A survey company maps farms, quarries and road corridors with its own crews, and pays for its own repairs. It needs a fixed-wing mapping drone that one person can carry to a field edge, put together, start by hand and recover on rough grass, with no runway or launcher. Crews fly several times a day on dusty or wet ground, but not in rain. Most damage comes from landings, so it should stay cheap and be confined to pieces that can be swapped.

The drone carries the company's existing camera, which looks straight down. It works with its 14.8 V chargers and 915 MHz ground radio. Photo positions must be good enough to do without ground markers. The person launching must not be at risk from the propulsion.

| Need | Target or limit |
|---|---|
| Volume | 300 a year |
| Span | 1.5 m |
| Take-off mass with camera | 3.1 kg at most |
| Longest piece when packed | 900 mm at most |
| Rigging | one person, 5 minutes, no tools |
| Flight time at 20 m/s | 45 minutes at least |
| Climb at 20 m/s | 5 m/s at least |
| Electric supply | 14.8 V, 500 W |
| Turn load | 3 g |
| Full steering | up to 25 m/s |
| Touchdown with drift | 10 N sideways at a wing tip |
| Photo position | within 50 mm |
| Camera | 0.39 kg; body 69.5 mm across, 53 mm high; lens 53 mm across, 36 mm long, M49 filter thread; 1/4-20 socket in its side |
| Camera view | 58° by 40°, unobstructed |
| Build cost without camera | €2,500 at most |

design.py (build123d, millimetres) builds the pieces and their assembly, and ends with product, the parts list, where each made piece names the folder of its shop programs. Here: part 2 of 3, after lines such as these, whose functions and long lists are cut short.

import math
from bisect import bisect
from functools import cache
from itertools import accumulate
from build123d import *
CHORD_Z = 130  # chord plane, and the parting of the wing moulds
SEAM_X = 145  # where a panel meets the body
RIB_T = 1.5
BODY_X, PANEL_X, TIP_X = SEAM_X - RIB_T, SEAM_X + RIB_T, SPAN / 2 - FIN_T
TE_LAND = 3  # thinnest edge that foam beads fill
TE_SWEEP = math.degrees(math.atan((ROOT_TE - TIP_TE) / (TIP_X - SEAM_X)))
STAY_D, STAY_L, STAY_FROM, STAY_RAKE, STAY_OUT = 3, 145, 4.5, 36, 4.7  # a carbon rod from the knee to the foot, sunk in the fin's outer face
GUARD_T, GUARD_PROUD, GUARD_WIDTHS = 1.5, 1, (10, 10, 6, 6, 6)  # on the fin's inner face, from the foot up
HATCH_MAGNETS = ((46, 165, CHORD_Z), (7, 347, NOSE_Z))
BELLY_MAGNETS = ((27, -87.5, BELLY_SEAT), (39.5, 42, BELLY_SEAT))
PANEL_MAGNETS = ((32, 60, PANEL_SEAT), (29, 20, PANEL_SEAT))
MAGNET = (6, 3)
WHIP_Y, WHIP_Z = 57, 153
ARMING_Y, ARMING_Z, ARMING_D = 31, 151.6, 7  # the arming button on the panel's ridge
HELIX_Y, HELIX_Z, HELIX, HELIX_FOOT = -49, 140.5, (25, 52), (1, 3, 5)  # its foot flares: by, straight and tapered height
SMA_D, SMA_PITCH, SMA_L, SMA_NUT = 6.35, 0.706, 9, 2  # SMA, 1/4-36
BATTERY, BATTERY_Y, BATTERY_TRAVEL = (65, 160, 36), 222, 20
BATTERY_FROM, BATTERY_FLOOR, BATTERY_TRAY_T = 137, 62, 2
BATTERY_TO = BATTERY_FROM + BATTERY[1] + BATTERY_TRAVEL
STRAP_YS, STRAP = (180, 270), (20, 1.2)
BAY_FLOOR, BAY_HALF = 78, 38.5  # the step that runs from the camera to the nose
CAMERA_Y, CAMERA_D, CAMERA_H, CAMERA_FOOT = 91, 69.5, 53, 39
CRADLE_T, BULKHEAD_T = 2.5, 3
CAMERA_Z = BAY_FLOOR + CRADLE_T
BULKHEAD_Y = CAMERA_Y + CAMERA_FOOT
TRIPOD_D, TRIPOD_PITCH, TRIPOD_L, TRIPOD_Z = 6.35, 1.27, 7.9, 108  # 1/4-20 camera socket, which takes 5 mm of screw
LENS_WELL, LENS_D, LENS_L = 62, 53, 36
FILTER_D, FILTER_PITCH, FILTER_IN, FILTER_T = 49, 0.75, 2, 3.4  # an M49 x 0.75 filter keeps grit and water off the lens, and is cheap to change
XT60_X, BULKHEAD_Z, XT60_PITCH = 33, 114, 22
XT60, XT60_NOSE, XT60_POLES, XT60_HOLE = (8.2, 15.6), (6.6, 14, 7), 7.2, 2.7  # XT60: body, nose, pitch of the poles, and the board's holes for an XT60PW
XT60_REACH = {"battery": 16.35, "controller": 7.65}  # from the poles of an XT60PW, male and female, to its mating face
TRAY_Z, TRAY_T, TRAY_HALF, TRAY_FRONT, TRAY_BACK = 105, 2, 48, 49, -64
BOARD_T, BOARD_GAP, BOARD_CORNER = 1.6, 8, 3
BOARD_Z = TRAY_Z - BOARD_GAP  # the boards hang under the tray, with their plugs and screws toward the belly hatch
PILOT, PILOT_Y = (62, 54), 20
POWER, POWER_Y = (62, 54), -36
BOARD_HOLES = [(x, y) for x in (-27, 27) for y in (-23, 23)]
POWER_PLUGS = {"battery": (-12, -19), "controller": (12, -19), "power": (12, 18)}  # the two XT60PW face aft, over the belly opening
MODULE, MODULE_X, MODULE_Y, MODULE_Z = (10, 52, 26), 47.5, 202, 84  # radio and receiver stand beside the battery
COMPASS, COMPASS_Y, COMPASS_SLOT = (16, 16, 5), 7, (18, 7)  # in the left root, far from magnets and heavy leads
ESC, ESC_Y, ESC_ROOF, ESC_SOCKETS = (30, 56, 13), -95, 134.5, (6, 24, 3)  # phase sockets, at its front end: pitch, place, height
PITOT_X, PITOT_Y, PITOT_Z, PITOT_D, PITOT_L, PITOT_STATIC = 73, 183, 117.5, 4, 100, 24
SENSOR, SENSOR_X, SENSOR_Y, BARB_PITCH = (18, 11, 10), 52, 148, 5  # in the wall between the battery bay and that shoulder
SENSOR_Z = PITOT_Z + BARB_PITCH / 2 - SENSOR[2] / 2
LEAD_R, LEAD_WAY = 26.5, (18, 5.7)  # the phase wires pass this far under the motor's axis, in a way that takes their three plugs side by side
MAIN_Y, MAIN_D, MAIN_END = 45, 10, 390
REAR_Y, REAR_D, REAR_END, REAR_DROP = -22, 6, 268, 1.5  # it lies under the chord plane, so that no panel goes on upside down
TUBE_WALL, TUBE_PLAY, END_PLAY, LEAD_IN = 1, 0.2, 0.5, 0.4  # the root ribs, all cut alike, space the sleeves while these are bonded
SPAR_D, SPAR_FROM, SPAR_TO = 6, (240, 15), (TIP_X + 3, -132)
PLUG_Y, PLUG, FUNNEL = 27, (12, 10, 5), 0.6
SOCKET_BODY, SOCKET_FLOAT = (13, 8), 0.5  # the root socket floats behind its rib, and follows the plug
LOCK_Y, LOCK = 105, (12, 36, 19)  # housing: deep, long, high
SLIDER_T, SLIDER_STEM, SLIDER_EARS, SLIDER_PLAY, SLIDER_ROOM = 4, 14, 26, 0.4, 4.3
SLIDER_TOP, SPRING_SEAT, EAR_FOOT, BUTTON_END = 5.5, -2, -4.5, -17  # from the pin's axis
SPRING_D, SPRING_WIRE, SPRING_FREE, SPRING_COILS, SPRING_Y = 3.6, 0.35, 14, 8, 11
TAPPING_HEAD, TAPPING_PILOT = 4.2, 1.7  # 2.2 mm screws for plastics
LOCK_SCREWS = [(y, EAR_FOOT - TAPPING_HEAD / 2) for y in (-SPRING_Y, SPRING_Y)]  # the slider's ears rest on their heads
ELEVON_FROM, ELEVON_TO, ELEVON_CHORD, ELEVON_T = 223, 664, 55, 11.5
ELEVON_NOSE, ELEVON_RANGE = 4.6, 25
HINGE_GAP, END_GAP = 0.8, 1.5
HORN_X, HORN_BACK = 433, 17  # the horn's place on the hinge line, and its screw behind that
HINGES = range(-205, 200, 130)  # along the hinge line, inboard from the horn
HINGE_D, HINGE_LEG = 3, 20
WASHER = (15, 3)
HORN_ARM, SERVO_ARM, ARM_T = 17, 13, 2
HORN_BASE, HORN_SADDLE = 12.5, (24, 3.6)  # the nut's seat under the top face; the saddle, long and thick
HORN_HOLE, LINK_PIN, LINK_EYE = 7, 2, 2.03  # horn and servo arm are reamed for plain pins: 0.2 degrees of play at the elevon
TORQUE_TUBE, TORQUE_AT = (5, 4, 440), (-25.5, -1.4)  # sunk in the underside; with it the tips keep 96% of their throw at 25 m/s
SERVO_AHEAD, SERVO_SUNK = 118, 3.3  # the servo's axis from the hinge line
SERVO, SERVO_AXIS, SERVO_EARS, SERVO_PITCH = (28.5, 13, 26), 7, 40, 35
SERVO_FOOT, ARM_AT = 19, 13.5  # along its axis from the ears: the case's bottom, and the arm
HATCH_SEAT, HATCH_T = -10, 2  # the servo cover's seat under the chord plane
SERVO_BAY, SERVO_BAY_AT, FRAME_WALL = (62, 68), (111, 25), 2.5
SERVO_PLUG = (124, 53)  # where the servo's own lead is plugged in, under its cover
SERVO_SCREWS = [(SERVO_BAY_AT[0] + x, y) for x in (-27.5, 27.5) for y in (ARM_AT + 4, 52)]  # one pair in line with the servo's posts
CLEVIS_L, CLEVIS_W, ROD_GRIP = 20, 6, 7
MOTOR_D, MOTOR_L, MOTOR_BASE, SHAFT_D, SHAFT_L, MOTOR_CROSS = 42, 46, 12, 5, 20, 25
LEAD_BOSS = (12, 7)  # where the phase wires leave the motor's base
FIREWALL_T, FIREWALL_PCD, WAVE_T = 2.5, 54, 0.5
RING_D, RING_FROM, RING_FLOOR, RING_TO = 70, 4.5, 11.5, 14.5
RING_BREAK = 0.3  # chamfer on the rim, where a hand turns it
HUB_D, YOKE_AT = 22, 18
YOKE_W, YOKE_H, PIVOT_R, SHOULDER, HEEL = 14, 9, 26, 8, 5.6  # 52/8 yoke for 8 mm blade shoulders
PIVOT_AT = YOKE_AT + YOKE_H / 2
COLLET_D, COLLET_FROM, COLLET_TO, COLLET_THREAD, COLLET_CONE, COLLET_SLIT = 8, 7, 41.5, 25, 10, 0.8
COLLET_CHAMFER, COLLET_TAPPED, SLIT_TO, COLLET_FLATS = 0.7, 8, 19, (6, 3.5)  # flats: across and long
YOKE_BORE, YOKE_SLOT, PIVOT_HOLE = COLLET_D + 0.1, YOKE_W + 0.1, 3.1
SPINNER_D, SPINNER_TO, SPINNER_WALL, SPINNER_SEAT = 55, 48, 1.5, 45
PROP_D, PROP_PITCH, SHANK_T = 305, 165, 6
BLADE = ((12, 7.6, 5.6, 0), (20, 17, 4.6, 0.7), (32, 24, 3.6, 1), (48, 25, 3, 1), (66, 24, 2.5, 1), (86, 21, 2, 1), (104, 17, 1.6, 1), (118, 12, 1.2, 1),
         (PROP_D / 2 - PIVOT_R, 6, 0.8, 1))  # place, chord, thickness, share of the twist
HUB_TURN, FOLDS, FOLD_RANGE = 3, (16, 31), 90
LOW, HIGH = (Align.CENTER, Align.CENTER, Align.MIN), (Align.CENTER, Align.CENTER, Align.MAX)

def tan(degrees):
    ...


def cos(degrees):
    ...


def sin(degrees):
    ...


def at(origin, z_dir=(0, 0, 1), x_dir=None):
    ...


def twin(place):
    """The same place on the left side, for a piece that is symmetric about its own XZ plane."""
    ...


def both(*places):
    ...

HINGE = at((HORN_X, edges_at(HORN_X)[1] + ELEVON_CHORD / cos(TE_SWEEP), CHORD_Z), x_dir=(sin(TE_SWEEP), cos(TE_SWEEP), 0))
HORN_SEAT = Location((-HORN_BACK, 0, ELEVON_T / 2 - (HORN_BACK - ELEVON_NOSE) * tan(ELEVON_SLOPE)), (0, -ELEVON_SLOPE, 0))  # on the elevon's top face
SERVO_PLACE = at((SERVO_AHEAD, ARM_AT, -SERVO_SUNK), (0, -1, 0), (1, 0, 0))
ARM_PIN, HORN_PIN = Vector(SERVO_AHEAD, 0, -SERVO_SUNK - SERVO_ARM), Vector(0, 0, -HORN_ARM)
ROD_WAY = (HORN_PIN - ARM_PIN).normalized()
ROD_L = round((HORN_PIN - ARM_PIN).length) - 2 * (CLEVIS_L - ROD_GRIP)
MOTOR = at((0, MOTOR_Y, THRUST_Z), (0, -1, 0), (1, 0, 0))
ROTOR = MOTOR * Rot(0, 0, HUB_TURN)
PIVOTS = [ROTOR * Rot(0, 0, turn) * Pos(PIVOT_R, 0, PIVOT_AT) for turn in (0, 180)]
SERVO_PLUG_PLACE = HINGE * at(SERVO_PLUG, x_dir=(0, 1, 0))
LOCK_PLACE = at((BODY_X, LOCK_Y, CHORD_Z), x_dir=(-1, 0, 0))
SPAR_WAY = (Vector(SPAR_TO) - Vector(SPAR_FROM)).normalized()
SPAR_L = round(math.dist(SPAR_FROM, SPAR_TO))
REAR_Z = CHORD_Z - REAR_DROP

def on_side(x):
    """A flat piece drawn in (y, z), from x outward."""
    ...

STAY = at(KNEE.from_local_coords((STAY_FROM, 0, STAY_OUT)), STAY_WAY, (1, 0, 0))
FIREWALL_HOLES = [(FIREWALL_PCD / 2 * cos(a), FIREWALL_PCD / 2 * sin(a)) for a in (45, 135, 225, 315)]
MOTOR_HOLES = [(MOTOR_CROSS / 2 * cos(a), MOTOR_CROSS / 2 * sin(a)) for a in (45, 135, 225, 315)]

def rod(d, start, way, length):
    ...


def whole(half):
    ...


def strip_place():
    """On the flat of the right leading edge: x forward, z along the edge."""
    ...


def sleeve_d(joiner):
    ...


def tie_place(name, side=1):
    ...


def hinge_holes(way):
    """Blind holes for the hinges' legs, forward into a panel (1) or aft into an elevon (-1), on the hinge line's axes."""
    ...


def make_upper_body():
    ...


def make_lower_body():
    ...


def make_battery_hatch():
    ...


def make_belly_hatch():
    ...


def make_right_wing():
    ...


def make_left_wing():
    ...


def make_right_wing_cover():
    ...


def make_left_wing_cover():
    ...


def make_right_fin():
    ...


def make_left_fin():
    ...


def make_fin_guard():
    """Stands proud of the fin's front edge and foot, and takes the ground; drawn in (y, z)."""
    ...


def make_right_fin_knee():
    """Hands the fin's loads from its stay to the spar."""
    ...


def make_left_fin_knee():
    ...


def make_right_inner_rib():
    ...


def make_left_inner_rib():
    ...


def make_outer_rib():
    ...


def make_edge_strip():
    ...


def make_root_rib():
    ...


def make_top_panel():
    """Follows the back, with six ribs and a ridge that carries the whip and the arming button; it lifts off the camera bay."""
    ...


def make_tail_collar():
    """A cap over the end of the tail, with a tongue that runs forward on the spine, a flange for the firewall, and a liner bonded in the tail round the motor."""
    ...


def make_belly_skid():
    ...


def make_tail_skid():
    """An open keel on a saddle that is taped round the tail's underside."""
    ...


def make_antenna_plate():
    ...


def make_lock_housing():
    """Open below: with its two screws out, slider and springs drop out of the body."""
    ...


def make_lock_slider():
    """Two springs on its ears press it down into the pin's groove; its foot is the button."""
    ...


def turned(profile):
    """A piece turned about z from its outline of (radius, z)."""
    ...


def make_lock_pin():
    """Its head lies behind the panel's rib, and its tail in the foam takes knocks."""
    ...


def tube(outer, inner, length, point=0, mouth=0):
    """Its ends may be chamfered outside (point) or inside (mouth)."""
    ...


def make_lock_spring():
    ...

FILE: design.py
# ================================================================ elevons and their drive, on the hinge line's axes
ELEVON_SECTION = ((-HINGE_GAP, 0.5), (-ELEVON_NOSE, ELEVON_T / 2), (-ELEVON_CHORD, TE_LAND / 2), (-ELEVON_CHORD, -TE_LAND / 2), (-ELEVON_NOSE, -ELEVON_T / 2), (-HINGE_GAP, -0.5))
ELEVON_ENDS = [(HORN_X - x) / cos(TE_SWEEP) for x in (ELEVON_TO, ELEVON_FROM)]


def elevon_stock():
    with BuildPart() as stock:
        with BuildSketch(Plane.XZ):
            Polygon(*ELEVON_SECTION, align=None)
            with Locations((TORQUE_AT[0], TORQUE_AT[1] - 3)):
                SlotCenterToCenter(6, TORQUE_TUBE[0] + 0.1, rotation=90, mode=Mode.SUBTRACT)
        extrude(amount=260, both=True)
    return stock.part


@cache
def elevon_form():
    stock = elevon_stock()
    with BuildPart() as form:
        add(stock)
        for y, keep in zip(ELEVON_ENDS, (Keep.TOP, Keep.BOTTOM)):
            split(bisect_by=Plane((0, y, 0), z_dir=(-sin(TE_SWEEP), cos(TE_SWEEP), 0)), keep=keep)
    return form.part


@cache
def make_right_elevon():
    form, holes = elevon_form(), hinge_holes(-1)
    with BuildPart() as elevon:
        add(form)
        add(holes, mode=Mode.SUBTRACT)
        with Locations(HORN_SEAT):
            Hole(HORN_HOLE / 2)
    return elevon.part


def make_left_elevon():
    right = make_right_elevon()
    with BuildPart() as left:
        add(right.mirror(Plane.XZ))
    return left.part


def make_elevon_horn():
    """Its eye lies under the hinge line; the screw clamps on its sleeve, not on the foam, and a saddle is bonded to the torque tube."""
    stock, (x, z), d = elevon_stock(), TORQUE_AT, TORQUE_TUBE[0]
    with BuildPart() as horn:
        with BuildSketch(Plane(HORN_SEAT).offset(-HORN_BASE - 3)):
            with Locations((-0.5, 0)):
                RectangleRounded(24, 12, 3)
        extrude(amount=9)
        with BuildSketch(Plane.XZ):
            Polygon((-12, -6), (-12, -10), (-2.4, -HORN_ARM - 1.8), (2.4, -HORN_ARM + 1.8), (-5.5, -6), align=None)
            with Locations((0, -HORN_ARM)):
                Circle(3.05)
                Circle(LINK_EYE / 2, mode=Mode.SUBTRACT)
        extrude(amount=ARM_T / 2, both=True)
        add(stock, mode=Mode.SUBTRACT)
        with Locations((x, 0, z - 0.38 * d)):
            Box(d, *HORN_SADDLE, align=HIGH)
            Box(d + 1, HORN_SADDLE[0], d, align=LOW, mode=Mode.SUBTRACT)
        with Locations(Plane.XZ * Pos(x, z)):
            Hole(d / 2 + 0.05)
        with Locations(HORN_SEAT):
            Cylinder(HORN_HOLE / 2 - 0.1, HORN_BASE, align=HIGH)
            Hole(1.75)
            with Locations((0, 0, -HORN_BASE)):
                Cylinder(4.3, 5, align=HIGH, mode=Mode.SUBTRACT)  # the nut and its socket spanner
    return horn.part


WASHER_PROFILE = ((1.6, 0), (WASHER[0] / 2, 0), (WASHER[0] / 2, 0.6), (3.5, WASHER[1]), (1.6, WASHER[1]))


def make_horn_washer():
    return turned(WASHER_PROFILE)


@cache
def make_right_servo_frame():
    """Bonded into the panel; it takes the cover's four screws."""
    (x, y), (long, wide) = SERVO_BAY_AT, SERVO_BAY
    with BuildPart() as frame:
        with Locations((x, y, HATCH_SEAT)):
            Box(long, wide, -HATCH_SEAT, align=LOW)
            fillet(frame.edges().filter_by(Axis.Z), 3)
            Box(long - 2 * FRAME_WALL, wide - 2 * FRAME_WALL, -HATCH_SEAT, align=LOW, mode=Mode.SUBTRACT)
        with Locations((SERVO_PLUG[0], y + wide / 2, -PLUG[2] / 2 - 0.3)):
            Box(PLUG[1] + 0.8, 10, PLUG[2], align=LOW, mode=Mode.SUBTRACT)
        with Locations(*((u, v, HATCH_SEAT) for u, v in SERVO_SCREWS)):
            Cylinder(3, -HATCH_SEAT, align=LOW)
            Cylinder(TAPPING_PILOT / 2, -HATCH_SEAT, align=LOW, mode=Mode.SUBTRACT)
    return frame.part


def make_left_servo_frame():
    right = make_right_servo_frame()
    with BuildPart() as left:
        add(right.mirror(Plane.XZ))
    return left.part


SERVO_MID = SERVO_AXIS - SERVO[0] / 2
EAR_XS = (SERVO_MID - SERVO_PITCH / 2, SERVO_MID + SERVO_PITCH / 2)


@cache
def make_right_servo_cover():
    """Carries the servo on two posts, and has a ramp that keeps grass from the arm."""
    (x, y), (long, wide) = SERVO_BAY_AT, SERVO_BAY
    with BuildPart() as cover:
        with Locations((x, y, HATCH_SEAT)):
            Box(long, wide, HATCH_T, align=HIGH)
        fillet(cover.edges().filter_by(Axis.Z), 3)
        with Locations(*((SERVO_AHEAD + u, ARM_AT + 4, HATCH_SEAT) for u in EAR_XS)):
            Box(5.5, 8, SERVO[1] - 2, align=LOW)
        with BuildSketch(Plane.XY.offset(HATCH_SEAT)):  # feet that lead the posts' loads to the screws
            for u, s in zip(EAR_XS, (-1, 1)):
                with Locations((SERVO_AHEAD + u + 1.5 * s, ARM_AT)):
                    Rectangle(8.5, 10, align=(Align.CENTER, Align.MIN))
                    Rectangle(3.5, 38, align=(Align.CENTER, Align.MIN))
            with Locations((SERVO_AHEAD - 35, -CLEVIS_W)):  # and a pad over the clevis's trough, which runs round the arm's slot to both feet
                for size in ((22, 2 * CLEVIS_W), (7, ARM_AT + CLEVIS_W), (55, 1.5)):
                    Rectangle(*size, align=Align.MIN)
                with Locations((48.5, 0)):
                    Rectangle(6.5, ARM_AT + CLEVIS_W, align=Align.MIN)
        extrude(amount=3)
        under = HATCH_SEAT - HATCH_T
        with Locations((SERVO_AHEAD + 12, 0, under)):
            Box(long, CLEVIS_W + 5, 0.8, align=(Align.MAX, Align.CENTER, Align.MIN), mode=Mode.SUBTRACT)  # the clevis rises here at full throw
        with BuildSketch(Plane.XZ):
            Polygon((SERVO_AHEAD + 13, under + 0.5), (SERVO_AHEAD + 13, under - 8), (SERVO_AHEAD + 15, under - 8), (SERVO_AHEAD + 22, under + 0.5), align=None)
        extrude(amount=1.5, both=True)
        with BuildSketch(Plane.XY.offset(HATCH_SEAT)):
            with Locations((SERVO_AHEAD - 1, 0)):
                RectangleRounded(26, CLEVIS_W + 3, 2)
            with Locations(*SERVO_SCREWS):
                Circle(1.35)
        extrude(amount=-HATCH_T, mode=Mode.SUBTRACT)
        with Locations(*(SERVO_PLACE * Pos(u, 0, 0) for u in EAR_XS)):
            Hole(TAPPING_PILOT / 2, 8)
    return cover.part


def make_left_servo_cover():
    right = make_right_servo_cover()
    with BuildPart() as left:
        add(right.mirror(Plane.XZ))
    return left.part


# ================================================================ propeller drive; z runs aft from the motor's mounting face
def make_firewall():
    """A cross, so that the cooling air passes between its arms."""
    with BuildPart() as wall:
        with BuildSketch() as cross:
            for turn in (45, 135):
                SlotCenterToCenter(FIREWALL_PCD, 8.4, rotation=turn)
            Circle(MOTOR_CROSS / 2 + 3.5)
            fillet(cross.vertices().filter_by(lambda v: math.hypot(v.X, v.Y) < MOTOR_CROSS), 4)
            Circle(5, mode=Mode.SUBTRACT)
            with Locations(*FIREWALL_HOLES, *MOTOR_HOLES):
                Circle(1.7, mode=Mode.SUBTRACT)
        extrude(amount=FIREWALL_T)
    return wall.part


def cone_r(z):
    return COLLET_D / 2 + (YOKE_AT - z) * tan(COLLET_CONE)


COLLET_BORE = SHAFT_L + 1


def make_collet():
    """The nut draws its slit cone into the backplate, which shuts it on the 5 mm motor shaft; M8 x 1 outside, M3 inside. A 6 mm spanner holds it by the flats beyond the nut."""
    blank = turned(((0, COLLET_FROM), (cone_r(COLLET_FROM), COLLET_FROM), (COLLET_D / 2, YOKE_AT), (COLLET_D / 2, COLLET_TO - COLLET_CHAMFER),
                    (COLLET_D / 2 - COLLET_CHAMFER, COLLET_TO), (0, COLLET_TO)))
    with BuildPart() as collet:
        add(blank)
        with Locations((0, 0, COLLET_FROM)):
            Cylinder(SHAFT_D / 2, COLLET_BORE - COLLET_FROM, align=LOW, mode=Mode.SUBTRACT)
            Box(COLLET_SLIT, 20, SLIT_TO - COLLET_FROM, align=LOW, mode=Mode.SUBTRACT)
        with Locations((0, 0, COLLET_BORE)):
            Cone(SHAFT_D / 2, 0, 0.9, align=LOW, mode=Mode.SUBTRACT)  # the drill's point
        with Locations((0, 0, COLLET_TO)):
            Hole(1.25)
            Hole(1.5, COLLET_TAPPED)
            with GridLocations(0, COLLET_FLATS[0] + 2, 1, 2):
                Box(COLLET_D, 2, COLLET_FLATS[1], align=HIGH, mode=Mode.SUBTRACT)
    return collet.part


SPIGOT_R = SPINNER_D / 2 - SPINNER_WALL - 0.25
RING_OUTSIDE = ((RING_D / 2, RING_FROM), (RING_D / 2, RING_FROM + 4), (RING_D / 2 - 1.5, RING_TO - 2), (SPINNER_D / 2 + 2, RING_TO), (SPIGOT_R, RING_TO), (SPIGOT_R, RING_TO + 1),
                (HUB_D / 2, RING_TO + 1), (HUB_D / 2, YOKE_AT + 1))
RING_INSIDE = ((RING_D / 2 - 1.2, RING_FROM), (RING_D / 2 - 1.2, RING_FROM + 4), (RING_D / 2 - 2.6, RING_FLOOR), (cone_r(RING_FLOOR), RING_FLOOR), (cone_r(YOKE_AT - 0.5), YOKE_AT - 0.5),
               (cone_r(YOKE_AT - 0.5), YOKE_AT + 1))
RING_HOLES, RING_HOLE = [(18.5 * cos(a), 18.5 * sin(a)) for a in range(30, 360, 60)], 12


def make_backplate():
    """The bright ring behind the collar: it seats the collet, drives the yoke by a slot, and centres the spinner."""
    blank = turned((*RING_OUTSIDE, *RING_INSIDE[::-1]))
    with BuildPart() as plate:
        add(blank)
        chamfer(plate.edges().group_by(Axis.Z)[0].sort_by(SortBy.RADIUS)[-1], RING_BREAK)
        with Locations((0, 0, YOKE_AT)):
            Box(HUB_D + 2, YOKE_SLOT, 2, align=LOW, mode=Mode.SUBTRACT)
        with Locations(*((x, y, RING_FROM) for x, y in RING_HOLES)):
            Cylinder(RING_HOLE / 2, 20, align=LOW, mode=Mode.SUBTRACT)
    return plate.part


FORK_W, FORK_ROOT = SHOULDER + 0.2, PIVOT_R - HEEL - 0.05


def make_yoke():
    with BuildPart() as yoke:
        with BuildSketch(Plane.XZ):
            SlotCenterToCenter(2 * PIVOT_R, YOKE_H)
            with GridLocations(2 * PIVOT_R, 0, 2, 1):
                Circle(PIVOT_HOLE / 2, mode=Mode.SUBTRACT)
        extrude(amount=YOKE_W / 2, both=True)
        with BuildSketch():
            Circle(YOKE_BORE / 2)
            with GridLocations(2 * FORK_ROOT + 20, 0, 2, 1):
                Rectangle(20, FORK_W)
        extrude(amount=YOKE_H, both=True, mode=Mode.SUBTRACT)
    return yoke.part


SPINNER_L = SPINNER_TO - RING_TO
FOLD_STOP = RING_TO + SPINNER_L * math.sqrt(1 - ((PIVOT_R - SHANK_T / 2) / (SPINNER_D / 2)) ** 2)  # where a folded blade lies on the dome


def make_spinner():
    """Its post is clamped on the collet's end, and the yoke drives it by the notches, so that no drag reaches its screw."""
    with BuildPart() as spinner:
        with BuildSketch(Plane.XZ):
            with Locations((0, RING_TO)):
                Ellipse(SPINNER_D / 2, SPINNER_L)
                Ellipse(SPINNER_D / 2 - SPINNER_WALL, SPINNER_L - SPINNER_WALL, mode=Mode.SUBTRACT)
                Rectangle(SPINNER_D, SPINNER_D, align=Align.MIN, mode=Mode.INTERSECT)
            with Locations((0, COLLET_TO)):
                Rectangle(5.4, SPINNER_TO - COLLET_TO - 1.3, align=Align.MIN)
            with Locations((0, 0)):
                Rectangle(1.75, 60, align=Align.MIN, mode=Mode.SUBTRACT)
            with Locations((0, SPINNER_SEAT)):
                Rectangle(3.8, 20, align=Align.MIN, mode=Mode.SUBTRACT)
        revolve(axis=Axis.Z)
        with PolarLocations(PIVOT_R, 2):
            with Locations((0, 1.5, RING_TO)):
                Box(14, YOKE_W + 10, YOKE_AT + YOKE_H + 0.3 - RING_TO, align=LOW, mode=Mode.SUBTRACT)  # yoke, bolt head and nut
            with Locations((0, 0, RING_TO)):
                Box(14, SHOULDER + 1, FOLD_STOP - RING_TO, align=LOW, mode=Mode.SUBTRACT)
    return spinner.part


# ================================================================ trays and boards
BATTERY_TRAY_Y = (BATTERY_FROM + BATTERY_TO) / 2


def make_battery_tray():
    with BuildPart() as tray:
        with BuildSketch():
            RectangleRounded(BATTERY[0] + 3.2, BATTERY_TO - BATTERY_FROM - 1, 4)
            with Locations(*((x, y - BATTERY_TRAY_Y) for y in STRAP_YS for x in (-BATTERY[0] / 2 - 2, BATTERY[0] / 2 + 2))):
                Rectangle(4, STRAP[0] + 2, mode=Mode.SUBTRACT)
            with GridLocations(0, 56, 1, 3):
                RectangleRounded(40, 44, 8, mode=Mode.SUBTRACT)
        extrude(amount=BATTERY_TRAY_T)
    return tray.part


def make_avionics_tray():
    """Open aft and at the sides, so that leads are laid in and not threaded."""
    with BuildPart() as tray:
        with BuildSketch():
            with Locations((0, (TRAY_FRONT + TRAY_BACK) / 2)):
                RectangleRounded(2 * TRAY_HALF, TRAY_FRONT - TRAY_BACK, 4)
            with Locations((0, PILOT_Y)):
                RectangleRounded(42, 38, 8, mode=Mode.SUBTRACT)
                with GridLocations(2 * TRAY_HALF, 0, 2, 1):
                    RectangleRounded(26, 30, 4, mode=Mode.SUBTRACT)
            with Locations((0, POWER_Y - 10)):
                RectangleRounded(44, 70, 4, mode=Mode.SUBTRACT)
            with Locations((0, PILOT_Y), (0, POWER_Y)):
                with Locations(*BOARD_HOLES):
                    Circle(1.7, mode=Mode.SUBTRACT)
        extrude(amount=TRAY_T)
    return tray.part


def make_camera_cradle():
    """A floor that the camera stands on, and a bulkhead for its screw and the battery socket."""
    wall = Plane((0, BULKHEAD_Y, 0), (1, 0, 0), (0, -1, 0))
    with BuildPart() as cradle:
        with BuildSketch(Plane.XY.offset(BAY_FLOOR)):
            with Locations((0, CAMERA_Y + 2.25)):
                RectangleRounded(2 * BAY_HALF - 2, 2 * CAMERA_FOOT + 0.5, 5)
            with Locations((0, CAMERA_Y)):
                Circle(LENS_WELL / 2 - 0.5, mode=Mode.SUBTRACT)
        extrude(amount=CRADLE_T)
        with BuildSketch(wall):
            Polygon((31, BAY_FLOOR), (31, 97), (42, 100), (42, BULKHEAD_Z + 15), (24, BULKHEAD_Z + 15), (10, TRIPOD_Z + 9), (-10, TRIPOD_Z + 9), (-31, 99), (-31, BAY_FLOOR), align=None)
            with Locations((-16, 90), (16, 90)):
                RectangleRounded(20, 12, 3, mode=Mode.SUBTRACT)  # cooling air
            with Locations((0, TRIPOD_Z)):
                Circle(TRIPOD_D / 2 + 0.425, mode=Mode.SUBTRACT)
            with Locations((XT60_X, BULKHEAD_Z)):
                Rectangle(8.8, 16.2, mode=Mode.SUBTRACT)  # XT60 panel plug
                with GridLocations(0, XT60_PITCH, 1, 2):
                    Circle(1.5, mode=Mode.SUBTRACT)
        extrude(amount=-BULKHEAD_T)
        for x in (-30, 30):
            with BuildSketch(Plane.YZ.offset(x)):
                Polygon((BULKHEAD_Y, CAMERA_Z), (BULKHEAD_Y, 97), (BULKHEAD_Y - 15, CAMERA_Z), align=None)
            extrude(amount=1, both=True)
    return cradle.part


def bare_board(size):
    with BuildPart() as board:
        with BuildSketch():
            RectangleRounded(*size, BOARD_CORNER)
            with Locations(*BOARD_HOLES):
                Circle(1.6, mode=Mode.SUBTRACT)
        extrude(amount=BOARD_T)
    return board.part


def make_autopilot_board():
    return bare_board(PILOT)


def make_power_board():
    bare = bare_board(POWER)
    with BuildPart() as board:
        add(bare)
        with Locations(*(POWER_PLUGS[name] for name in XT60_REACH)):
            with GridLocations(XT60_POLES, 0, 2, 1):
                Hole(XT60_HOLE / 2)
    return board.part


# ================================================================ bought units
def make_motor_stator():
    """Base with its M3 cross, bearing tube and twelve wound teeth."""
    with BuildPart() as stator:
        Cylinder(17, MOTOR_BASE, align=HIGH)
        chamfer(stator.edges().group_by(Axis.Z)[-1], 0.8)
        Cylinder(7, MOTOR_L - 6, align=HIGH)
        with Locations((0, 4 - LEAD_R, -1)):
            Box(LEAD_BOSS[0], 12, LEAD_BOSS[1], align=HIGH)
        with Locations((0, 0, -MOTOR_BASE - 14)):
            Cylinder(11, 20)
            with PolarLocations(13.5, 12):
                Box(7.4, 5, 24)
        with Locations(*MOTOR_HOLES):
            Hole(1.5, 6)
        Hole(SHAFT_D / 2 + 0.05)
        for z in (0, 5 + 6 - MOTOR_L):
            with Locations((0, 0, z)):
                Cylinder(5.5, 5, align=HIGH, mode=Mode.SUBTRACT)  # bearing seats
    return stator.part


def make_motor_bearing():
    return tube(11, SHAFT_D + 0.06, 5)


def make_motor_bell():
    """Steel can with fourteen magnets, vented end and shaft."""
    with BuildPart() as bell:
        with Locations((0, 0, -MOTOR_L)):
            Cylinder(MOTOR_D / 2, MOTOR_L - MOTOR_BASE - 0.5, align=LOW)
            chamfer(bell.edges().group_by(Axis.Z)[0], 1.5)
            with Locations((0, 0, 3)):
                Cylinder(MOTOR_D / 2 - 1.2, MOTOR_L, align=LOW, mode=Mode.SUBTRACT)
            with PolarLocations(12.5, 5):
                Cylinder(4.5, 3, align=LOW, mode=Mode.SUBTRACT)
            Cylinder(4, 5.9, align=LOW)
            Cylinder(SHAFT_D / 2, MOTOR_L + SHAFT_L, align=LOW)
        with Locations((0, 0, -MOTOR_BASE - 14)):
            with PolarLocations(MOTOR_D / 2 - 2, 14):
                Box(2.2, 6.5, 20)
    return bell.part


def make_blade():
    """x from the pivot to the tip; the heel meets the yoke when the blade stands open."""
    with BuildPart() as blade:
        for x, chord, thick, share in BLADE:
            twist = math.degrees(math.atan(PROP_PITCH / (2 * math.pi * (PIVOT_R + x))))
            with BuildSketch(Plane.YZ.offset(x)):
                Ellipse(chord / 2, thick / 2, rotation=twist * share)
        loft()
        with BuildSketch(Plane.XZ):
            Circle(4)
            Rectangle(14, SHANK_T, align=(Align.MIN, Align.CENTER))
        extrude(amount=SHOULDER / 2, both=True)
        with Locations((0, 0, -2)):
            Box(HEEL, 4.6, 3, align=(Align.MAX, Align.CENTER, Align.CENTER))
        with Locations(Plane.XZ):
            Hole(PIVOT_HOLE / 2)
    return blade.part


def make_servo_case():
    with BuildPart() as case:
        with Locations((SERVO_MID, 0, -SERVO_FOOT)):
            Box(*SERVO, align=LOW)
        fillet(case.edges().filter_by(Axis.Z), 0.8)
        with BuildSketch():
            with Locations((SERVO_MID, 0)):
                RectangleRounded(SERVO_EARS, SERVO[1], 1)
            with Locations(*((x, 0) for x in EAR_XS)):
                Circle(1.2, mode=Mode.SUBTRACT)
        extrude(amount=2)
        with Locations((0, 0, SERVO[2] - SERVO_FOOT)):
            Cylinder(6, 3, align=LOW)
            with Locations((-7.5, 0)):
                Cylinder(3, 3, align=LOW)
            Cylinder(2.55, 3, align=LOW, mode=Mode.SUBTRACT)
    return case.part


def make_servo_output():
    """Splined shaft with its arm and the arm's screw."""
    with BuildPart() as output:
        with Locations((0, 0, SERVO[2] - SERVO_FOOT + 0.05)):
            Cylinder(2.5, 5, align=LOW)
        with Locations((0, 0, ARM_AT + ARM_T / 2)):
            Cylinder(3.6, 4.2, align=HIGH)
            Cylinder(1.8, 1, align=LOW)
        with BuildSketch(Plane.XY.offset(ARM_AT)):
            SlotCenterPoint((SERVO_ARM / 2, 0), (SERVO_ARM, 0), 5)
            with Locations((SERVO_ARM, 0)):
                Circle(LINK_EYE / 2, mode=Mode.SUBTRACT)
        extrude(amount=ARM_T / 2, both=True)
    return output.part


def make_clevis():
    """Its steel pin is tight in both cheeks."""
    with BuildPart() as clevis:
        with BuildSketch():
            SlotCenterPoint((5, 0), (0, 0), 5)
        extrude(amount=CLEVIS_W / 2, both=True)
        with Locations(Plane.YZ.offset(10)):
            Cylinder(2.2, CLEVIS_L - 10, align=LOW)
        Box(16, 6, ARM_T + 0.2, mode=Mode.SUBTRACT)
        Hole(LINK_PIN / 2 - 0.025)
        with Locations(Plane.YZ.offset(CLEVIS_L)):
            Hole(1, ROD_GRIP + 1.5)
    return clevis.part


def hinge_leg():
    with BuildPart() as leg:
        with BuildSketch():
            SlotCenterPoint(((HINGE_LEG - 1.5) / 2, 0), (0, 0), HINGE_D)
            split(bisect_by=Plane.XZ)
        revolve(axis=Axis.X)
    return leg.part


def make_hinge_fork():
    leg = hinge_leg()
    with BuildPart() as fork:
        add(leg)
        Box(4.6, 4, 1.2, mode=Mode.SUBTRACT)
        Cylinder(0.5, 2)
    return fork.part


def make_hinge_tongue():
    leg = hinge_leg()
    with BuildPart() as tongue:
        add(leg)
        with Locations((0, 0, 1.55), (0, 0, -1.55)):
            Box(3.8, 4, 2, mode=Mode.SUBTRACT)
        Hole(0.53)
    return tongue.part


def connector(pin=0):
    """Three poles at 2.54: a plug with pointed pins of this size, or a socket with a funnel to each pole."""
    with BuildPart() as shell:
        Box(*PLUG, align=(Align.MIN, Align.CENTER, Align.CENTER))
        with Locations(Plane.YZ):
            with GridLocations(2.54, 0, 3, 1):
                if pin:
                    Cylinder(pin / 2, 5.4, align=HIGH)
                    with Locations((0, 0, -5.4)):
                        Cone(0.15, pin / 2, 0.6, align=HIGH)
                else:
                    Cylinder(0.5, 7, align=LOW, mode=Mode.SUBTRACT)
                    Cone(0.5 + FUNNEL, 0.5, 2 * FUNNEL, align=LOW, mode=Mode.SUBTRACT)
    return shell.part


def make_root_socket():
    """Its nose passes the rib's window, and its body is caught behind it."""
    nose, behind = connector(), RIB_T + SOCKET_FLOAT
    with BuildPart() as socket:
        with BuildSketch(Plane.YZ.offset(behind)):
            RectangleRounded(*SOCKET_BODY, 1)
            Rectangle(*PLUG[1:], mode=Mode.SUBTRACT)
        extrude(amount=PLUG[0] - behind)
        add(nose)
    return socket.part


def module(size, r=1.5):
    with BuildPart() as case:
        Box(*size, align=LOW)
        fillet(case.edges().filter_by(Axis.Z), r)
    return case.part


def make_battery():
    with BuildPart() as pack:
        Box(*BATTERY, align=LOW)
        fillet(pack.edges().filter_by(Axis.Y), 2)
        with Locations((-18, 0, BATTERY[2])):
            Box(16, 12, 8, align=LOW)  # where its leads leave
    return pack.part


def make_strap():
    high = BATTERY[2] + BATTERY_TRAY_T
    with BuildPart() as strap:
        with BuildSketch(Plane.XZ):
            with Locations((0, high / 2)):
                RectangleRounded(BATTERY[0] + 2 * STRAP[1], high + 2 * STRAP[1], STRAP[1] + 0.1)
                Rectangle(BATTERY[0], high, mode=Mode.SUBTRACT)
        extrude(amount=STRAP[0] / 2, both=True)
    return strap.part


def make_speed_controller():
    case = module((ESC[0], ESC[1], ESC[2] - 4), 3)
    with BuildPart() as controller:
        add(case)
        with Locations((0, 0, ESC[2] - 4)):
            with GridLocations(4, 0, 7, 1):
                Box(1.2, 36, 4, align=LOW)  # heat sink
            with Locations((0, ESC_SOCKETS[1])):
                with GridLocations(ESC_SOCKETS[0], 0, 3, 1):
                    Cylinder(2.25, ESC_SOCKETS[2], align=LOW)
    return controller.part


def make_camera():
    with BuildPart() as camera:
        with BuildSketch():
            Circle(CAMERA_D / 2)
            Rectangle(40, CAMERA_FOOT, align=(Align.CENTER, Align.MIN))
        extrude(amount=CAMERA_H)
        chamfer(camera.edges().group_by(Axis.Z)[-1], 1.5)
        Cylinder(29.5, 10, align=HIGH)  # bayonet adapter
        Cylinder(LENS_D / 2, LENS_L, align=HIGH)
        with Locations((0, 0, -LENS_L)):
            Cylinder(FILTER_D / 2, 2 * FILTER_IN, align=LOW, mode=Mode.SUBTRACT)
            Cone(24, 12, 8, align=LOW, mode=Mode.SUBTRACT)
        with Locations(at((0, CAMERA_FOOT, TRIPOD_Z - CAMERA_Z), (0, 1, 0))):
            Hole(TRIPOD_D / 2, 6.5)
    return camera.part


def make_lens_filter():
    """A ring with its glass; z = 0 is its shoulder."""
    with BuildPart() as ring:
        Cylinder(FILTER_D / 2 + 1.2, FILTER_T, align=HIGH)
        Cylinder(FILTER_D / 2, FILTER_IN, align=LOW)
        with Locations((0, 0, 0.6), (0, 0, -FILTER_T - 0.6)):
            Cylinder(FILTER_D / 2 - 2, FILTER_T - 0.8, align=LOW, mode=Mode.SUBTRACT)
    return ring.part


def make_battery_socket():
    """XT60 panel plug; z = 0 is its flange's face on the bulkhead."""
    with BuildPart() as socket:
        Box(11, 28, 3.5, align=HIGH)
        fillet(socket.edges().filter_by(Axis.Z), 3)
        Box(*XT60, 8.5, align=LOW)
        with Locations((0, 0, 1.5)):
            Box(*XT60_NOSE, align=LOW, mode=Mode.SUBTRACT)
        with GridLocations(0, XT60_POLES, 1, 2):
            Cylinder(2.2, 7, align=HIGH)
        with GridLocations(0, XT60_PITCH, 1, 2):
            Hole(1.25, 3.5)
    return socket.part


def xt60(male, length, poles=0):
    """z = 0 is its mating face: a male one lies below that, and a female one's nose enters it from above. An XT60PW has poles this far from that face, toward +x."""
    (wide, high, deep), align = XT60_NOSE, HIGH if male else LOW
    with BuildPart() as plug:
        Box(*XT60, length, align=align)
        if male:
            Box(wide, high, deep, align=HIGH, mode=Mode.SUBTRACT)
        else:
            Box(wide + 0.04, high + 0.04, deep, align=HIGH)  # tight in the other
        if poles:
            with Locations(*(at((XT60[0] / 2, y, -poles if male else poles), (1, 0, 0)) for y in (-XT60_POLES / 2, XT60_POLES / 2))):
                Cylinder(XT60_HOLE / 2 - 0.05, BOARD_T + 1, align=LOW)
    return plug.part


def make_arming_button():
    with BuildPart() as button:
        Cylinder(5, 1.5, align=LOW)
        Cylinder(2.5, 2.8, align=LOW)
        Cylinder(ARMING_D / 2, 11, align=HIGH)
    return button.part


def make_airspeed_sensor():
    case = module(SENSOR)
    with BuildPart() as sensor:
        add(case)
        with Locations(*(at((0, SENSOR[1] / 2, SENSOR[2] / 2 + z), (0, 1, 0)) for z in (-BARB_PITCH / 2, BARB_PITCH / 2))):
            Cylinder(1, 3, align=LOW)
    return sensor.part


def make_pitot_tube():
    """Total pressure from the tip to the barb on its axis, static pressure from four holes to the barb above it."""
    with BuildPart() as pitot:
        with BuildSketch():
            SlotCenterPoint((0, BARB_PITCH / 2), (0, 0), PITOT_D)
        extrude(amount=2.5, both=True)
        Cylinder(PITOT_D / 2, PITOT_L, align=LOW)
        chamfer(pitot.edges().group_by(Axis.Z)[-1], 0.8)
        with Locations((0, 0), (0, BARB_PITCH)):
            Cylinder(1, 5.5, align=HIGH)
        with Locations((0, 0, PITOT_L)):
            Hole(0.7, PITOT_L - 7)
        with Locations(*(at((PITOT_D / 2 * cos(a), PITOT_D / 2 * sin(a), PITOT_L - PITOT_STATIC), (cos(a), sin(a), 0)) for a in range(45, 360, 90))):
            Hole(0.3, 0.7)
    return pitot.part


def make_sma_jack():
    """Right-angle bulkhead jack; z = 0 is its shoulder, and the cable leaves toward +x."""
    with BuildPart() as jack:
        with BuildSketch():
            RegularPolygon(4, 6, major_radius=False)
        extrude(amount=-2)
        Cylinder(SMA_D / 2, SMA_L, align=LOW)
        Box(5.5, 5.5, 11.5, align=HIGH)
        with Locations(Plane.YZ.offset(2.5) * Pos(0, -9.5)):
            Cylinder(1.5, 2, align=LOW)
    return jack.part


def make_helix_antenna():
    flare, straight, tapered = HELIX_FOOT
    with BuildPart() as antenna:
        Cylinder(HELIX[0] / 2 - flare, HELIX[1], align=LOW)
        fillet(antenna.edges().group_by(Axis.Z)[-1], 3)
        Cylinder(HELIX[0] / 2, straight, align=LOW)
        with Locations((0, 0, straight)):
            Cone(HELIX[0] / 2, HELIX[0] / 2 - flare, tapered, align=LOW)
        Cylinder(SMA_D / 2, SMA_L - 0.5, align=LOW, mode=Mode.SUBTRACT)
        Cylinder(5.5, SMA_NUT + 0.5, align=LOW, mode=Mode.SUBTRACT)  # room for the jack's nut
    return antenna.part

def make_whip_antenna():
    """Raked aft over its knuckle; the thin end stands up."""
    joints = [Vector(0, 0, 8), Vector(0, -24, 33), Vector(0, -20, 50)]
    stems = [rod(d, a, (b - a).normalized(), (b - a).length) for d, a, b in zip((4.4, 1.6), joints, joints[1:])]
    with BuildPart() as whip:
        Cone(4.5, 3.8, 8, align=LOW)
        add(stems)
        for joint, r in zip(joints, (3.2, 2.6, 2.2)):
            with Locations(joint):
                Sphere(r)
        Cylinder(SMA_D / 2, 6.2, align=LOW, mode=Mode.SUBTRACT)
    return whip.part


# ================================================================ standard parts
def screw(d, length, head, high, socket=False, dome=0.55):
    with BuildPart() as bolt:
        Cylinder(head / 2, high, align=LOW)
        fillet(bolt.edges().group_by(Axis.Z)[-1], high * dome)
        Cylinder(d / 2, length, align=HIGH)
        with BuildSketch(Plane.XY.offset(high)):
            if socket:
                RegularPolygon(d / 3, 6, major_radius=False)
            else:
                Rectangle(d * 0.9, d * 0.2)
                Rectangle(d * 0.2, d * 0.9)
        extrude(amount=-high * 0.55, mode=Mode.SUBTRACT)
    return bolt.part


def nut(d, flats, high, collar=0):
    with BuildPart() as hexagon:
        with BuildSketch():
            RegularPolygon(flats / 2, 6, major_radius=False)
        extrude(amount=high)
        if collar:
            Cylinder(flats / 2 - 0.3, high + collar, align=LOW)
        Hole(d / 2)
    return hexagon.part


def disc(d, high, align=LOW):
    with BuildPart() as bar:
        Cylinder(d / 2, high, align=align)
    return bar.part


def make_insert():
    with BuildPart() as insert:
        Cylinder(2, 4, align=HIGH)
        Hole(1.5)
    return insert.part


# ================================================================ where the units lie
def on_wall(x, y, z):
    """Facing forward, with its own y upright."""
    return at((x, y, z), (0, 1, 0), (-1, 0, 0))


DOWNWARD, FACE_DOWN = Rot(180, 0, 0), Rot(0, 180, 0)
HINGE_LEFT = twin(HINGE)
HORNS = HINGE * HORN_SEAT
SERVOS = HINGE * SERVO_PLACE
CLEVISES = [HINGE * at(pin, (0, 1, 0), way) for pin, way in ((ARM_PIN, ROD_WAY), (HORN_PIN, -ROD_WAY))]
BOARD_POSTS = [[(x, middle + y) for x, y in BOARD_HOLES] for middle in (PILOT_Y, POWER_Y)]
BATTERY_Z = BATTERY_FLOOR + BATTERY_TRAY_T
PANEL_Y = BULKHEAD_Y + BULKHEAD_T
XT60_Z = BOARD_Z - BOARD_T - XT60[0] / 2
XT60S = {name: at((-POWER_PLUGS[name][0], POWER_Y + POWER_PLUGS[name][1] - XT60_REACH[name], XT60_Z), (0, way, 0), (0, 0, 1)) for name, way in (("battery", -1), ("controller", 1))}
TORQUE_PLACE = HINGE * at((TORQUE_AT[0], sum(ELEVON_ENDS) / 2 + TORQUE_AT[0] * tan(TE_SWEEP) - TORQUE_TUBE[2] / 2, TORQUE_AT[1]), (0, 1, 0), (1, 0, 0))
SLIDER_X = (SLIDER_ROOM - SLIDER_T) / 2
MAGNET_SEATS = [*whole(HATCH_MAGNETS), *whole(PANEL_MAGNETS), *whole(BELLY_MAGNETS)]

if __name__ == "__main__":
    upper_body, lower_body, hatch = make_upper_body(), make_lower_body(), make_battery_hatch()
    right_wing, right_wing_cover, right_fin, right_elevon = make_right_wing(), make_right_wing_cover(), make_right_fin(), make_right_elevon()
    rib, strip, housing, slider, pin, spring = make_root_rib(), make_edge_strip(), make_lock_housing(), make_lock_slider(), make_lock_pin(), make_lock_spring()
    horn, washer, servo_case, servo_output, clevis = make_elevon_horn(), make_horn_washer(), make_servo_case(), make_servo_output(), make_clevis()
    fork, tongue, socket, plug = make_hinge_fork(), make_hinge_tongue(), connector(), connector(0.9)
    guard, blade, strap, jack, insert, bearing = make_fin_guard(), make_blade(), make_strap(), make_sma_jack(), make_insert(), make_motor_bearing()
    main_sleeve, rear_sleeve = (tube(sleeve_d(d), d + TUBE_PLAY, end - SEAM_X, mouth=LEAD_IN) for d, end in ((MAIN_D, MAIN_END), (REAR_D, REAR_END)))
    outer_rib, stay, torque_tube, root_socket, cable_socket = make_outer_rib(), disc(STAY_D, STAY_L), tube(*TORQUE_TUBE), make_root_socket(), xt60(False, 9)
    spar, push_rod, magnet = tube(SPAR_D, SPAR_D - 2 * TUBE_WALL, SPAR_L), disc(2, ROD_L, HIGH), disc(*MAGNET)
    damper, standoff = tube(8, 3, BOARD_GAP), nut(3, 5.5, BOARD_GAP)
    board_screw, horn_screw, blade_screw, mount_screw = screw(3, 5, 5.6, 2.4), screw(3, 20, 5.6, 2.4), screw(3, 20, 5.5, 3, True, 0.1), screw(3, 8, 5.7, 1.65, True)
    wave_washer, jack_nut, servo_plug = tube(7, 3.2, WAVE_T), nut(SMA_D, 8, SMA_NUT), connector(1.02)
    tapping_screw, clevis_pin, socket_screw = screw(2.2, 6.5, TAPPING_HEAD, 1.8), disc(LINK_PIN, CLEVIS_W), screw(2.5, 6, 5, 2.1)
    lock_nut, jam_nut = nut(3, 5.5, 2.4, 1.6), nut(2, 4, 1.6)
    outward, here = (1, 0, 0), Location()

    assembly = Compound(children=[
        here * lower_body,  # Lower body-1
        here * upper_body,  # Upper body-1
        here * hatch,  # Battery hatch-1
        here * make_belly_hatch(),  # Belly hatch-1
        here * make_top_panel(),  # Top panel-1
        here * make_tail_collar(),  # Tail collar-1
        here * make_belly_skid(),  # Belly skid-1
        here * make_tail_skid(),  # Tail skid-1
        *[Pos(x, y, z - MAGNET[1]) * magnet for x, y, z in MAGNET_SEATS],  # Magnet
        *[Pos(x, y, z) * magnet for x, y, z in MAGNET_SEATS],  # Magnet
        *[Pos(0, 0, CHORD_Z) * on_side(x) * rib for x in (BODY_X, -SEAM_X, SEAM_X, -PANEL_X)],  # Root rib
        at((-SEAM_X, MAIN_Y, CHORD_Z), outward) * tube(sleeve_d(MAIN_D), MAIN_D + TUBE_PLAY, 2 * SEAM_X, mouth=LEAD_IN),  # Main body sleeve-1
        at((-SEAM_X, REAR_Y, REAR_Z), outward) * tube(sleeve_d(REAR_D), REAR_D + TUBE_PLAY, 2 * SEAM_X, mouth=LEAD_IN),  # Rear body sleeve-1
        at((END_PLAY - MAIN_END, MAIN_Y, CHORD_Z), outward) * tube(MAIN_D, MAIN_D - 2 * TUBE_WALL, 2 * (MAIN_END - END_PLAY), point=LEAD_IN),  # Main joiner-1
        at((END_PLAY - REAR_END, REAR_Y, REAR_Z), outward) * tube(REAR_D, REAR_D - 2 * TUBE_WALL, 2 * (REAR_END - END_PLAY), point=LEAD_IN),  # Rear joiner-1
        *[place * housing for place in both(LOCK_PLACE)],  # Lock housing
        *[place * at((SLIDER_X, 0, 0), outward, (0, 1, 0)) * slider for place in both(LOCK_PLACE)],  # Lock slider
        *[place * Pos(SLIDER_ROOM / 2, y, SPRING_SEAT) * spring for place in both(LOCK_PLACE) for y in (-SPRING_Y, SPRING_Y)],  # Lock spring
        *[place * at((SLIDER_ROOM, y, z), (-1, 0, 0)) * tapping_screw for place in both(LOCK_PLACE) for y, z in LOCK_SCREWS],  # Lock screw
        *[place * root_socket for place in both(at((SEAM_X, PLUG_Y, CHORD_Z), x_dir=(-1, 0, 0)))],  # Root socket

        here * right_wing,  # Right wing-1
        here * make_left_wing(),  # Left wing-1
        here * right_wing_cover,  # Right wing cover-1
        here * make_left_wing_cover(),  # Left wing cover-1
        here * right_fin,  # Right fin-1
        here * make_left_fin(),  # Left fin-1
        *[on_side(x) * guard for x in (TIP_X - GUARD_T, -TIP_X)],  # Fin guard
        *[place * strip for place in both(strip_place())],  # Edge strip
        *[place * main_sleeve for place in both(at((SEAM_X, MAIN_Y, CHORD_Z), outward))],  # Main wing sleeve
        *[place * rear_sleeve for place in both(at((SEAM_X, REAR_Y, REAR_Z), outward))],  # Rear wing sleeve
        *[place * spar for place in both(at((*SPAR_FROM, CHORD_Z), SPAR_WAY))],  # Spar
        tie_place("inner") * make_right_inner_rib(),  # Right inner rib-1
        tie_place("inner", -1) * make_left_inner_rib(),  # Left inner rib-1
        *[place * outer_rib for place in both(tie_place("outer"))],  # Outer rib
        here * make_right_fin_knee(),  # Right fin knee-1
        here * make_left_fin_knee(),  # Left fin knee-1
        *[place * stay for place in both(STAY)],  # Fin stay
        *[place * pin for place in both(at((PANEL_X + 2, LOCK_Y, CHORD_Z), (-1, 0, 0)))],  # Lock pin
        *[place * plug for place in both(at((SEAM_X, PLUG_Y, CHORD_Z), x_dir=outward))],  # Root plug
        *[place * servo_plug for place in both(SERVO_PLUG_PLACE)],  # Servo plug
        *[place * socket for place in both(SERVO_PLUG_PLACE * Rot(0, 0, 180))],  # Servo socket

        HINGE * right_elevon,  # Right elevon-1
        HINGE_LEFT * make_left_elevon(),  # Left elevon-1
        *[place * torque_tube for place in both(TORQUE_PLACE)],  # Torque tube
        *[place * fork for place in both(*(HINGE * at((0, y, 0), (0, 1, 0), (1, 0, 0)) for y in HINGES))],  # Hinge fork
        *[place * tongue for place in both(*(HINGE * at((0, y, 0), (0, 1, 0), (-1, 0, 0)) for y in HINGES))],  # Hinge tongue
        *[place * horn for place in both(HINGE)],  # Elevon horn
        *[place * washer for place in both(HORNS)],  # Horn washer
        *[place * horn_screw for place in both(HORNS * Pos(0, 0, WASHER[1]))],  # Horn screw
        *[place * lock_nut for place in both(HORNS * Pos(0, 0, -HORN_BASE) * DOWNWARD)],  # Horn nut
        HINGE * make_right_servo_frame(),  # Right servo frame-1
        HINGE_LEFT * make_left_servo_frame(),  # Left servo frame-1
        HINGE * make_right_servo_cover(),  # Right servo cover-1
        HINGE_LEFT * make_left_servo_cover(),  # Left servo cover-1
        *[place * tapping_screw for place in both(*(HINGE * Pos(x, y, HATCH_SEAT - HATCH_T) * DOWNWARD for x, y in SERVO_SCREWS))],  # Cover screw
        *[place * servo_case for place in both(SERVOS)],  # Servo
        *[place * servo_output for place in both(HINGE * at((SERVO_AHEAD, ARM_AT, -SERVO_SUNK), (0, -1, 0), (0, 0, -1)))],  # Servo arm
        *[place * tapping_screw for place in both(*(SERVOS * Pos(x, 0, 2) for x in EAR_XS))],  # Servo screw
        *[place * clevis for place in both(*CLEVISES)],  # Clevis
        *[place * clevis_pin for place in both(*(c * Pos(0, 0, -CLEVIS_W / 2) for c in CLEVISES))],  # Clevis pin
        *[place * jam_nut for place in both(*(c * at((CLEVIS_L, 0, 0), outward) for c in CLEVISES))],  # Rod nut
        *[place * push_rod for place in both(HINGE * at((ARM_PIN + HORN_PIN + ROD_WAY * ROD_L) / 2, ROD_WAY))],  # Push rod

        *[MOTOR * Pos(x, y) * insert for x, y in FIREWALL_HOLES],  # Insert
        MOTOR * make_firewall(),  # Firewall-1
        *[MOTOR * Pos(x, y, FIREWALL_T) * wave_washer for x, y in (*FIREWALL_HOLES, *MOTOR_HOLES)],  # Mount washer
        *[MOTOR * Pos(x, y, FIREWALL_T + WAVE_T) * mount_screw for x, y in FIREWALL_HOLES],  # Firewall screw
        *[MOTOR * Pos(x, y, FIREWALL_T + WAVE_T) * mount_screw for x, y in MOTOR_HOLES],  # Motor screw
        MOTOR * make_motor_stator(),  # Motor stator-1
        *[MOTOR * Pos(0, 0, z) * bearing for z in (-5, 6 - MOTOR_L)],  # Motor bearing
        ROTOR * make_motor_bell(),  # Motor bell-1
        ROTOR * make_collet(),  # Collet-1
        ROTOR * make_backplate(),  # Backplate-1
        ROTOR * Pos(0, 0, PIVOT_AT) * make_yoke(),  # Yoke-1
        ROTOR * Pos(0, 0, YOKE_AT + YOKE_H) * tube(16, 8.4, 1.6),  # Hub washer-1
        ROTOR * Pos(0, 0, YOKE_AT + YOKE_H + 1.6) * nut(8, 13, 6.8, 2.4),  # Hub nut-1
        *[place * Rot(0, -fold, 0) * blade for place, fold in zip(PIVOTS, FOLDS)],  # Blade
        *[place * at((0, -YOKE_W / 2, 0), (0, -1, 0)) * blade_screw for place in PIVOTS],  # Blade screw
        *[place * at((0, YOKE_W / 2, 0), (0, 1, 0)) * lock_nut for place in PIVOTS],  # Blade nut
        ROTOR * make_spinner(),  # Spinner-1
        ROTOR * Pos(0, 0, SPINNER_SEAT) * wave_washer,  # Spinner washer-1
        ROTOR * Pos(0, 0, SPINNER_SEAT + WAVE_T) * screw(3, 10, 5.7, 1.65, True),  # Spinner screw-1

        Pos(0, BATTERY_TRAY_Y, BATTERY_FLOOR) * make_battery_tray(),  # Battery tray-1
        Pos(0, BATTERY_Y, BATTERY_Z) * make_battery(),  # Battery-1
        *[Pos(0, y, BATTERY_FLOOR) * strap for y in STRAP_YS],  # Strap
        here * make_camera_cradle(),  # Camera cradle-1
        Pos(0, CAMERA_Y, CAMERA_Z) * make_camera(),  # Camera-1
        Pos(0, CAMERA_Y, CAMERA_Z - LENS_L) * make_lens_filter(),  # Lens filter-1
        on_wall(0, PANEL_Y, TRIPOD_Z) * screw(TRIPOD_D, TRIPOD_L, 13, 3, True),  # Camera screw-1
        on_wall(XT60_X, BULKHEAD_Y, BULKHEAD_Z) * make_battery_socket(),  # Battery socket-1
        *[on_wall(XT60_X, PANEL_Y, BULKHEAD_Z + z) * socket_screw for z in (-XT60_PITCH / 2, XT60_PITCH / 2)],  # Socket screw
        on_wall(XT60_X, BULKHEAD_Y + 8.5, BULKHEAD_Z) * cable_socket,  # Battery plug-1
        Pos(0, ARMING_Y, ARMING_Z) * make_arming_button(),  # Arming button-1
        Pos(0, ARMING_Y, ARMING_Z - 4) * nut(ARMING_D, 10, 2),  # Button nut-1
        Pos(0, 0, TRAY_Z) * make_avionics_tray(),  # Avionics tray-1
        *[Pos(x, y, BOARD_Z) * damper for x, y in BOARD_POSTS[0]],  # Damper
        *[Pos(x, y, BOARD_Z) * standoff for x, y in BOARD_POSTS[1]],  # Standoff
        *[Pos(x, y, TRAY_Z + TRAY_T) * board_screw for posts in BOARD_POSTS for x, y in posts],  # Tray screw
        Pos(0, PILOT_Y, BOARD_Z) * FACE_DOWN * make_autopilot_board(),  # Autopilot board-1
        Pos(0, POWER_Y, BOARD_Z) * FACE_DOWN * make_power_board(),  # Power board-1
        XT60S["battery"] * xt60(True, XT60_REACH["battery"] + 1.85, XT60_REACH["battery"]),  # Board inlet-1
        XT60S["controller"] * xt60(False, XT60_REACH["controller"] + 1.85, XT60_REACH["controller"]),  # Board outlet-1
        XT60S["battery"] * cable_socket,  # Harness plug-1
        XT60S["controller"] * xt60(True, 16),  # Controller plug-1
        *[Pos(x, y, BOARD_Z - BOARD_T) * DOWNWARD * board_screw for posts in BOARD_POSTS for x, y in posts],  # Board screw
        Pos(0, ESC_Y, ESC_ROOF) * FACE_DOWN * make_speed_controller(),  # Speed controller-1
        Pos(MODULE_X, MODULE_Y, MODULE_Z) * module(MODULE),  # Radio-1
        Pos(-MODULE_X, MODULE_Y, MODULE_Z) * module(MODULE),  # RTK receiver-1
        Pos(COMPASS[0] / 2 + 1 - BODY_X, COMPASS_Y, CHORD_Z - COMPASS_SLOT[1] / 2) * module(COMPASS),  # Compass-1
        Pos(SENSOR_X, SENSOR_Y, SENSOR_Z) * Rot(0, 0, -90) * make_airspeed_sensor(),  # Airspeed sensor-1
        on_wall(PITOT_X, PITOT_Y, PITOT_Z) * make_pitot_tube(),  # Pitot tube-1
        Pos(0, HELIX_Y, HELIX_Z - 1.5) * make_antenna_plate(),  # Antenna plate-1
        at((0, HELIX_Y, HELIX_Z - 1.5), x_dir=(0, 1, 0)) * jack,  # Antenna jack-1
        at((0, WHIP_Y, WHIP_Z - 1.5), x_dir=(0, -1, 0)) * jack,  # Antenna jack-2
        *[Pos(0, y, z) * jack_nut for y, z in ((HELIX_Y, HELIX_Z), (WHIP_Y, WHIP_Z))],  # Jack nut
        Pos(0, HELIX_Y, HELIX_Z) * make_helix_antenna(),  # Helix antenna-1
        Pos(0, WHIP_Y, WHIP_Z + SMA_NUT) * make_whip_antenna(),  # Whip antenna-1
    ])

    WHITE, BLACK, CARBON = "#f2f2f0 plastic", "#1c1c1e plastic", "#1a1a1a plastic"

    def made(name, material, finish, **more):
        return {name: {"folder": name.lower().replace(" ", "_"), "material": material, "finish": finish, **more}}

    def unit(name, material, finish, grams, *threads):
        return {"bought": name, "material": material, "finish": finish, "grams": grams, **({"threads": list(threads)} if threads else {})}

    def thread(d, pitch, start, end, male=False):
        return {"male": male, "d": d, "pitch": pitch, "from": list(start), "to": list(end)}

    def carbon(outer, inner, length, kind="roll-wrapped"):
        return unit(f"{kind} carbon fibre tube {outer:g} x {inner:g} x {length:g}", "carbon fibre", CARBON, round(math.pi / 4 * (outer**2 - inner**2) * length * 1.55e-3, 1))

    def sides(name):
        return [f"Right {name}", f"Left {name}"]

    def copies(name, first, last=None):
        return [f"{name}-{k}" for k in range(first, (last or first) + 1)]

    def share(name, each, k):
        """The copies on the right (0) or left (1) side."""
        return copies(name, k * each + 1, (k + 1) * each)

    def point(place, *xyz):
        return [round(v, 3) for v in (place * Pos(*xyz)).position]

    def way_of(place, *xyz):
        return [round(v, 5) for v in (place * Pos(*xyz)).position - place.position]

    def put(names, way, travel, **more):
        return {"put": [names] if isinstance(names, str) else names, "from": list(way), "travel": travel, **more}

    def group(name, first, *steps):
        return {"group": name, "steps": [{"put": [first]}, *steps]}

    SERVO_UNIT, MOTOR_UNIT, HINGE_UNIT = "digital mini servo 17 g, metal gears, ball bearing, 6 V, 0.35 N m", "brushless outrunner motor 3520, 720 KV, 14.8 V 500 W, shaft 5", "nylon hinge point 3 x 40"
    pieces = {
        **{k: v for name in ("Lower body", "Upper body", "Battery hatch", "Belly hatch", *sides("wing"), *sides("wing cover"), *sides("fin")) for k, v in made(name, "foam", WHITE).items()},
        **{k: v for name in sides("elevon") for k, v in made(name, "foam", BLACK).items()},
        **{k: v for name in ("Top panel", "Tail collar", "Tail skid", "Spinner", "Lock housing", "Elevon horn", "Camera cradle", *sides("servo frame")) for k, v in made(name, "PA12", BLACK).items()},
        **{k: v for name in (*sides("servo cover"), *sides("fin knee")) for k, v in made(name, "PA12", WHITE).items()},
        **made("Belly skid", "ABS", BLACK), **made("Fin guard", "ABS", BLACK), **made("Edge strip", "PVC", BLACK),
        **made("Root rib", "plywood", "#1a1a1c paint"),
        **{k: v for name in ("Battery tray", "Avionics tray", *sides("inner rib"), "Outer rib") for k, v in made(name, "plywood", "plywood").items()},
        **made("Lock slider", "aluminium 6061-T6", "aluminium"), **made("Lock pin", "aluminium 7075-T6", "black anodised"), **made("Lock spring", "stainless steel 304", "stainless steel"),
        **made("Horn washer", "brass C360", "brass"), **made("Antenna plate", "aluminium 6061-T6", "aluminium"), **made("Firewall", "aluminium 6061-T6", "aluminium"),
        **made("Collet", "aluminium 7075-T6", "aluminium", threads=[thread(COLLET_D, 1, (0, 0, COLLET_THREAD), (0, 0, COLLET_TO), True), thread(3, 0.5, (0, 0, COLLET_TO), (0, 0, COLLET_TO - COLLET_TAPPED))]),
        **made("Backplate", "aluminium 6061-T6", "#f4f4f4 paint"), **made("Yoke", "aluminium 7075-T6", "black anodised"),
        **made("Autopilot board", "FR4", "green"), **made("Power board", "FR4", "green"),
        "Main body sleeve": carbon(sleeve_d(MAIN_D), MAIN_D + TUBE_PLAY, 2 * SEAM_X), "Rear body sleeve": carbon(sleeve_d(REAR_D), REAR_D + TUBE_PLAY, 2 * SEAM_X),
        "Main wing sleeve": carbon(sleeve_d(MAIN_D), MAIN_D + TUBE_PLAY, MAIN_END - SEAM_X), "Rear wing sleeve": carbon(sleeve_d(REAR_D), REAR_D + TUBE_PLAY, REAR_END - SEAM_X),
        "Main joiner": carbon(MAIN_D, MAIN_D - 2 * TUBE_WALL, 2 * (MAIN_END - END_PLAY)), "Rear joiner": carbon(REAR_D, REAR_D - 2 * TUBE_WALL, 2 * (REAR_END - END_PLAY)),
        "Spar": carbon(SPAR_D, SPAR_D - 2 * TUBE_WALL, SPAR_L), "Torque tube": carbon(*TORQUE_TUBE, "45-degree wound"),
        "Fin stay": unit(f"carbon fibre rod {STAY_D} x {STAY_L}, painted white", "carbon fibre", WHITE, 1.6),
        "Root socket": unit("floating blind-mate socket with funnels, 3 poles, 2.54 pitch, 3 A", "PA6", BLACK, 1), "Root plug": unit("blind-mate plug, 3 pointed pins, 2.54 pitch, 3 A", "PA6", BLACK, 1),
        "Servo socket": unit("keyed servo socket, 3 poles, 3 A", "PA6", BLACK, 1), "Servo plug": unit("keyed servo plug, 3 pins, 3 A", "PA6", BLACK, 1),
        "Hinge fork": unit(HINGE_UNIT, "PA6", WHITE, 0.2), "Hinge tongue": unit(HINGE_UNIT, "PA6", WHITE, 0.2),
        "Servo": unit(SERVO_UNIT, "PA6-GF30", BLACK, 16), "Servo arm": unit(SERVO_UNIT, "PA6-GF30", WHITE, 1),
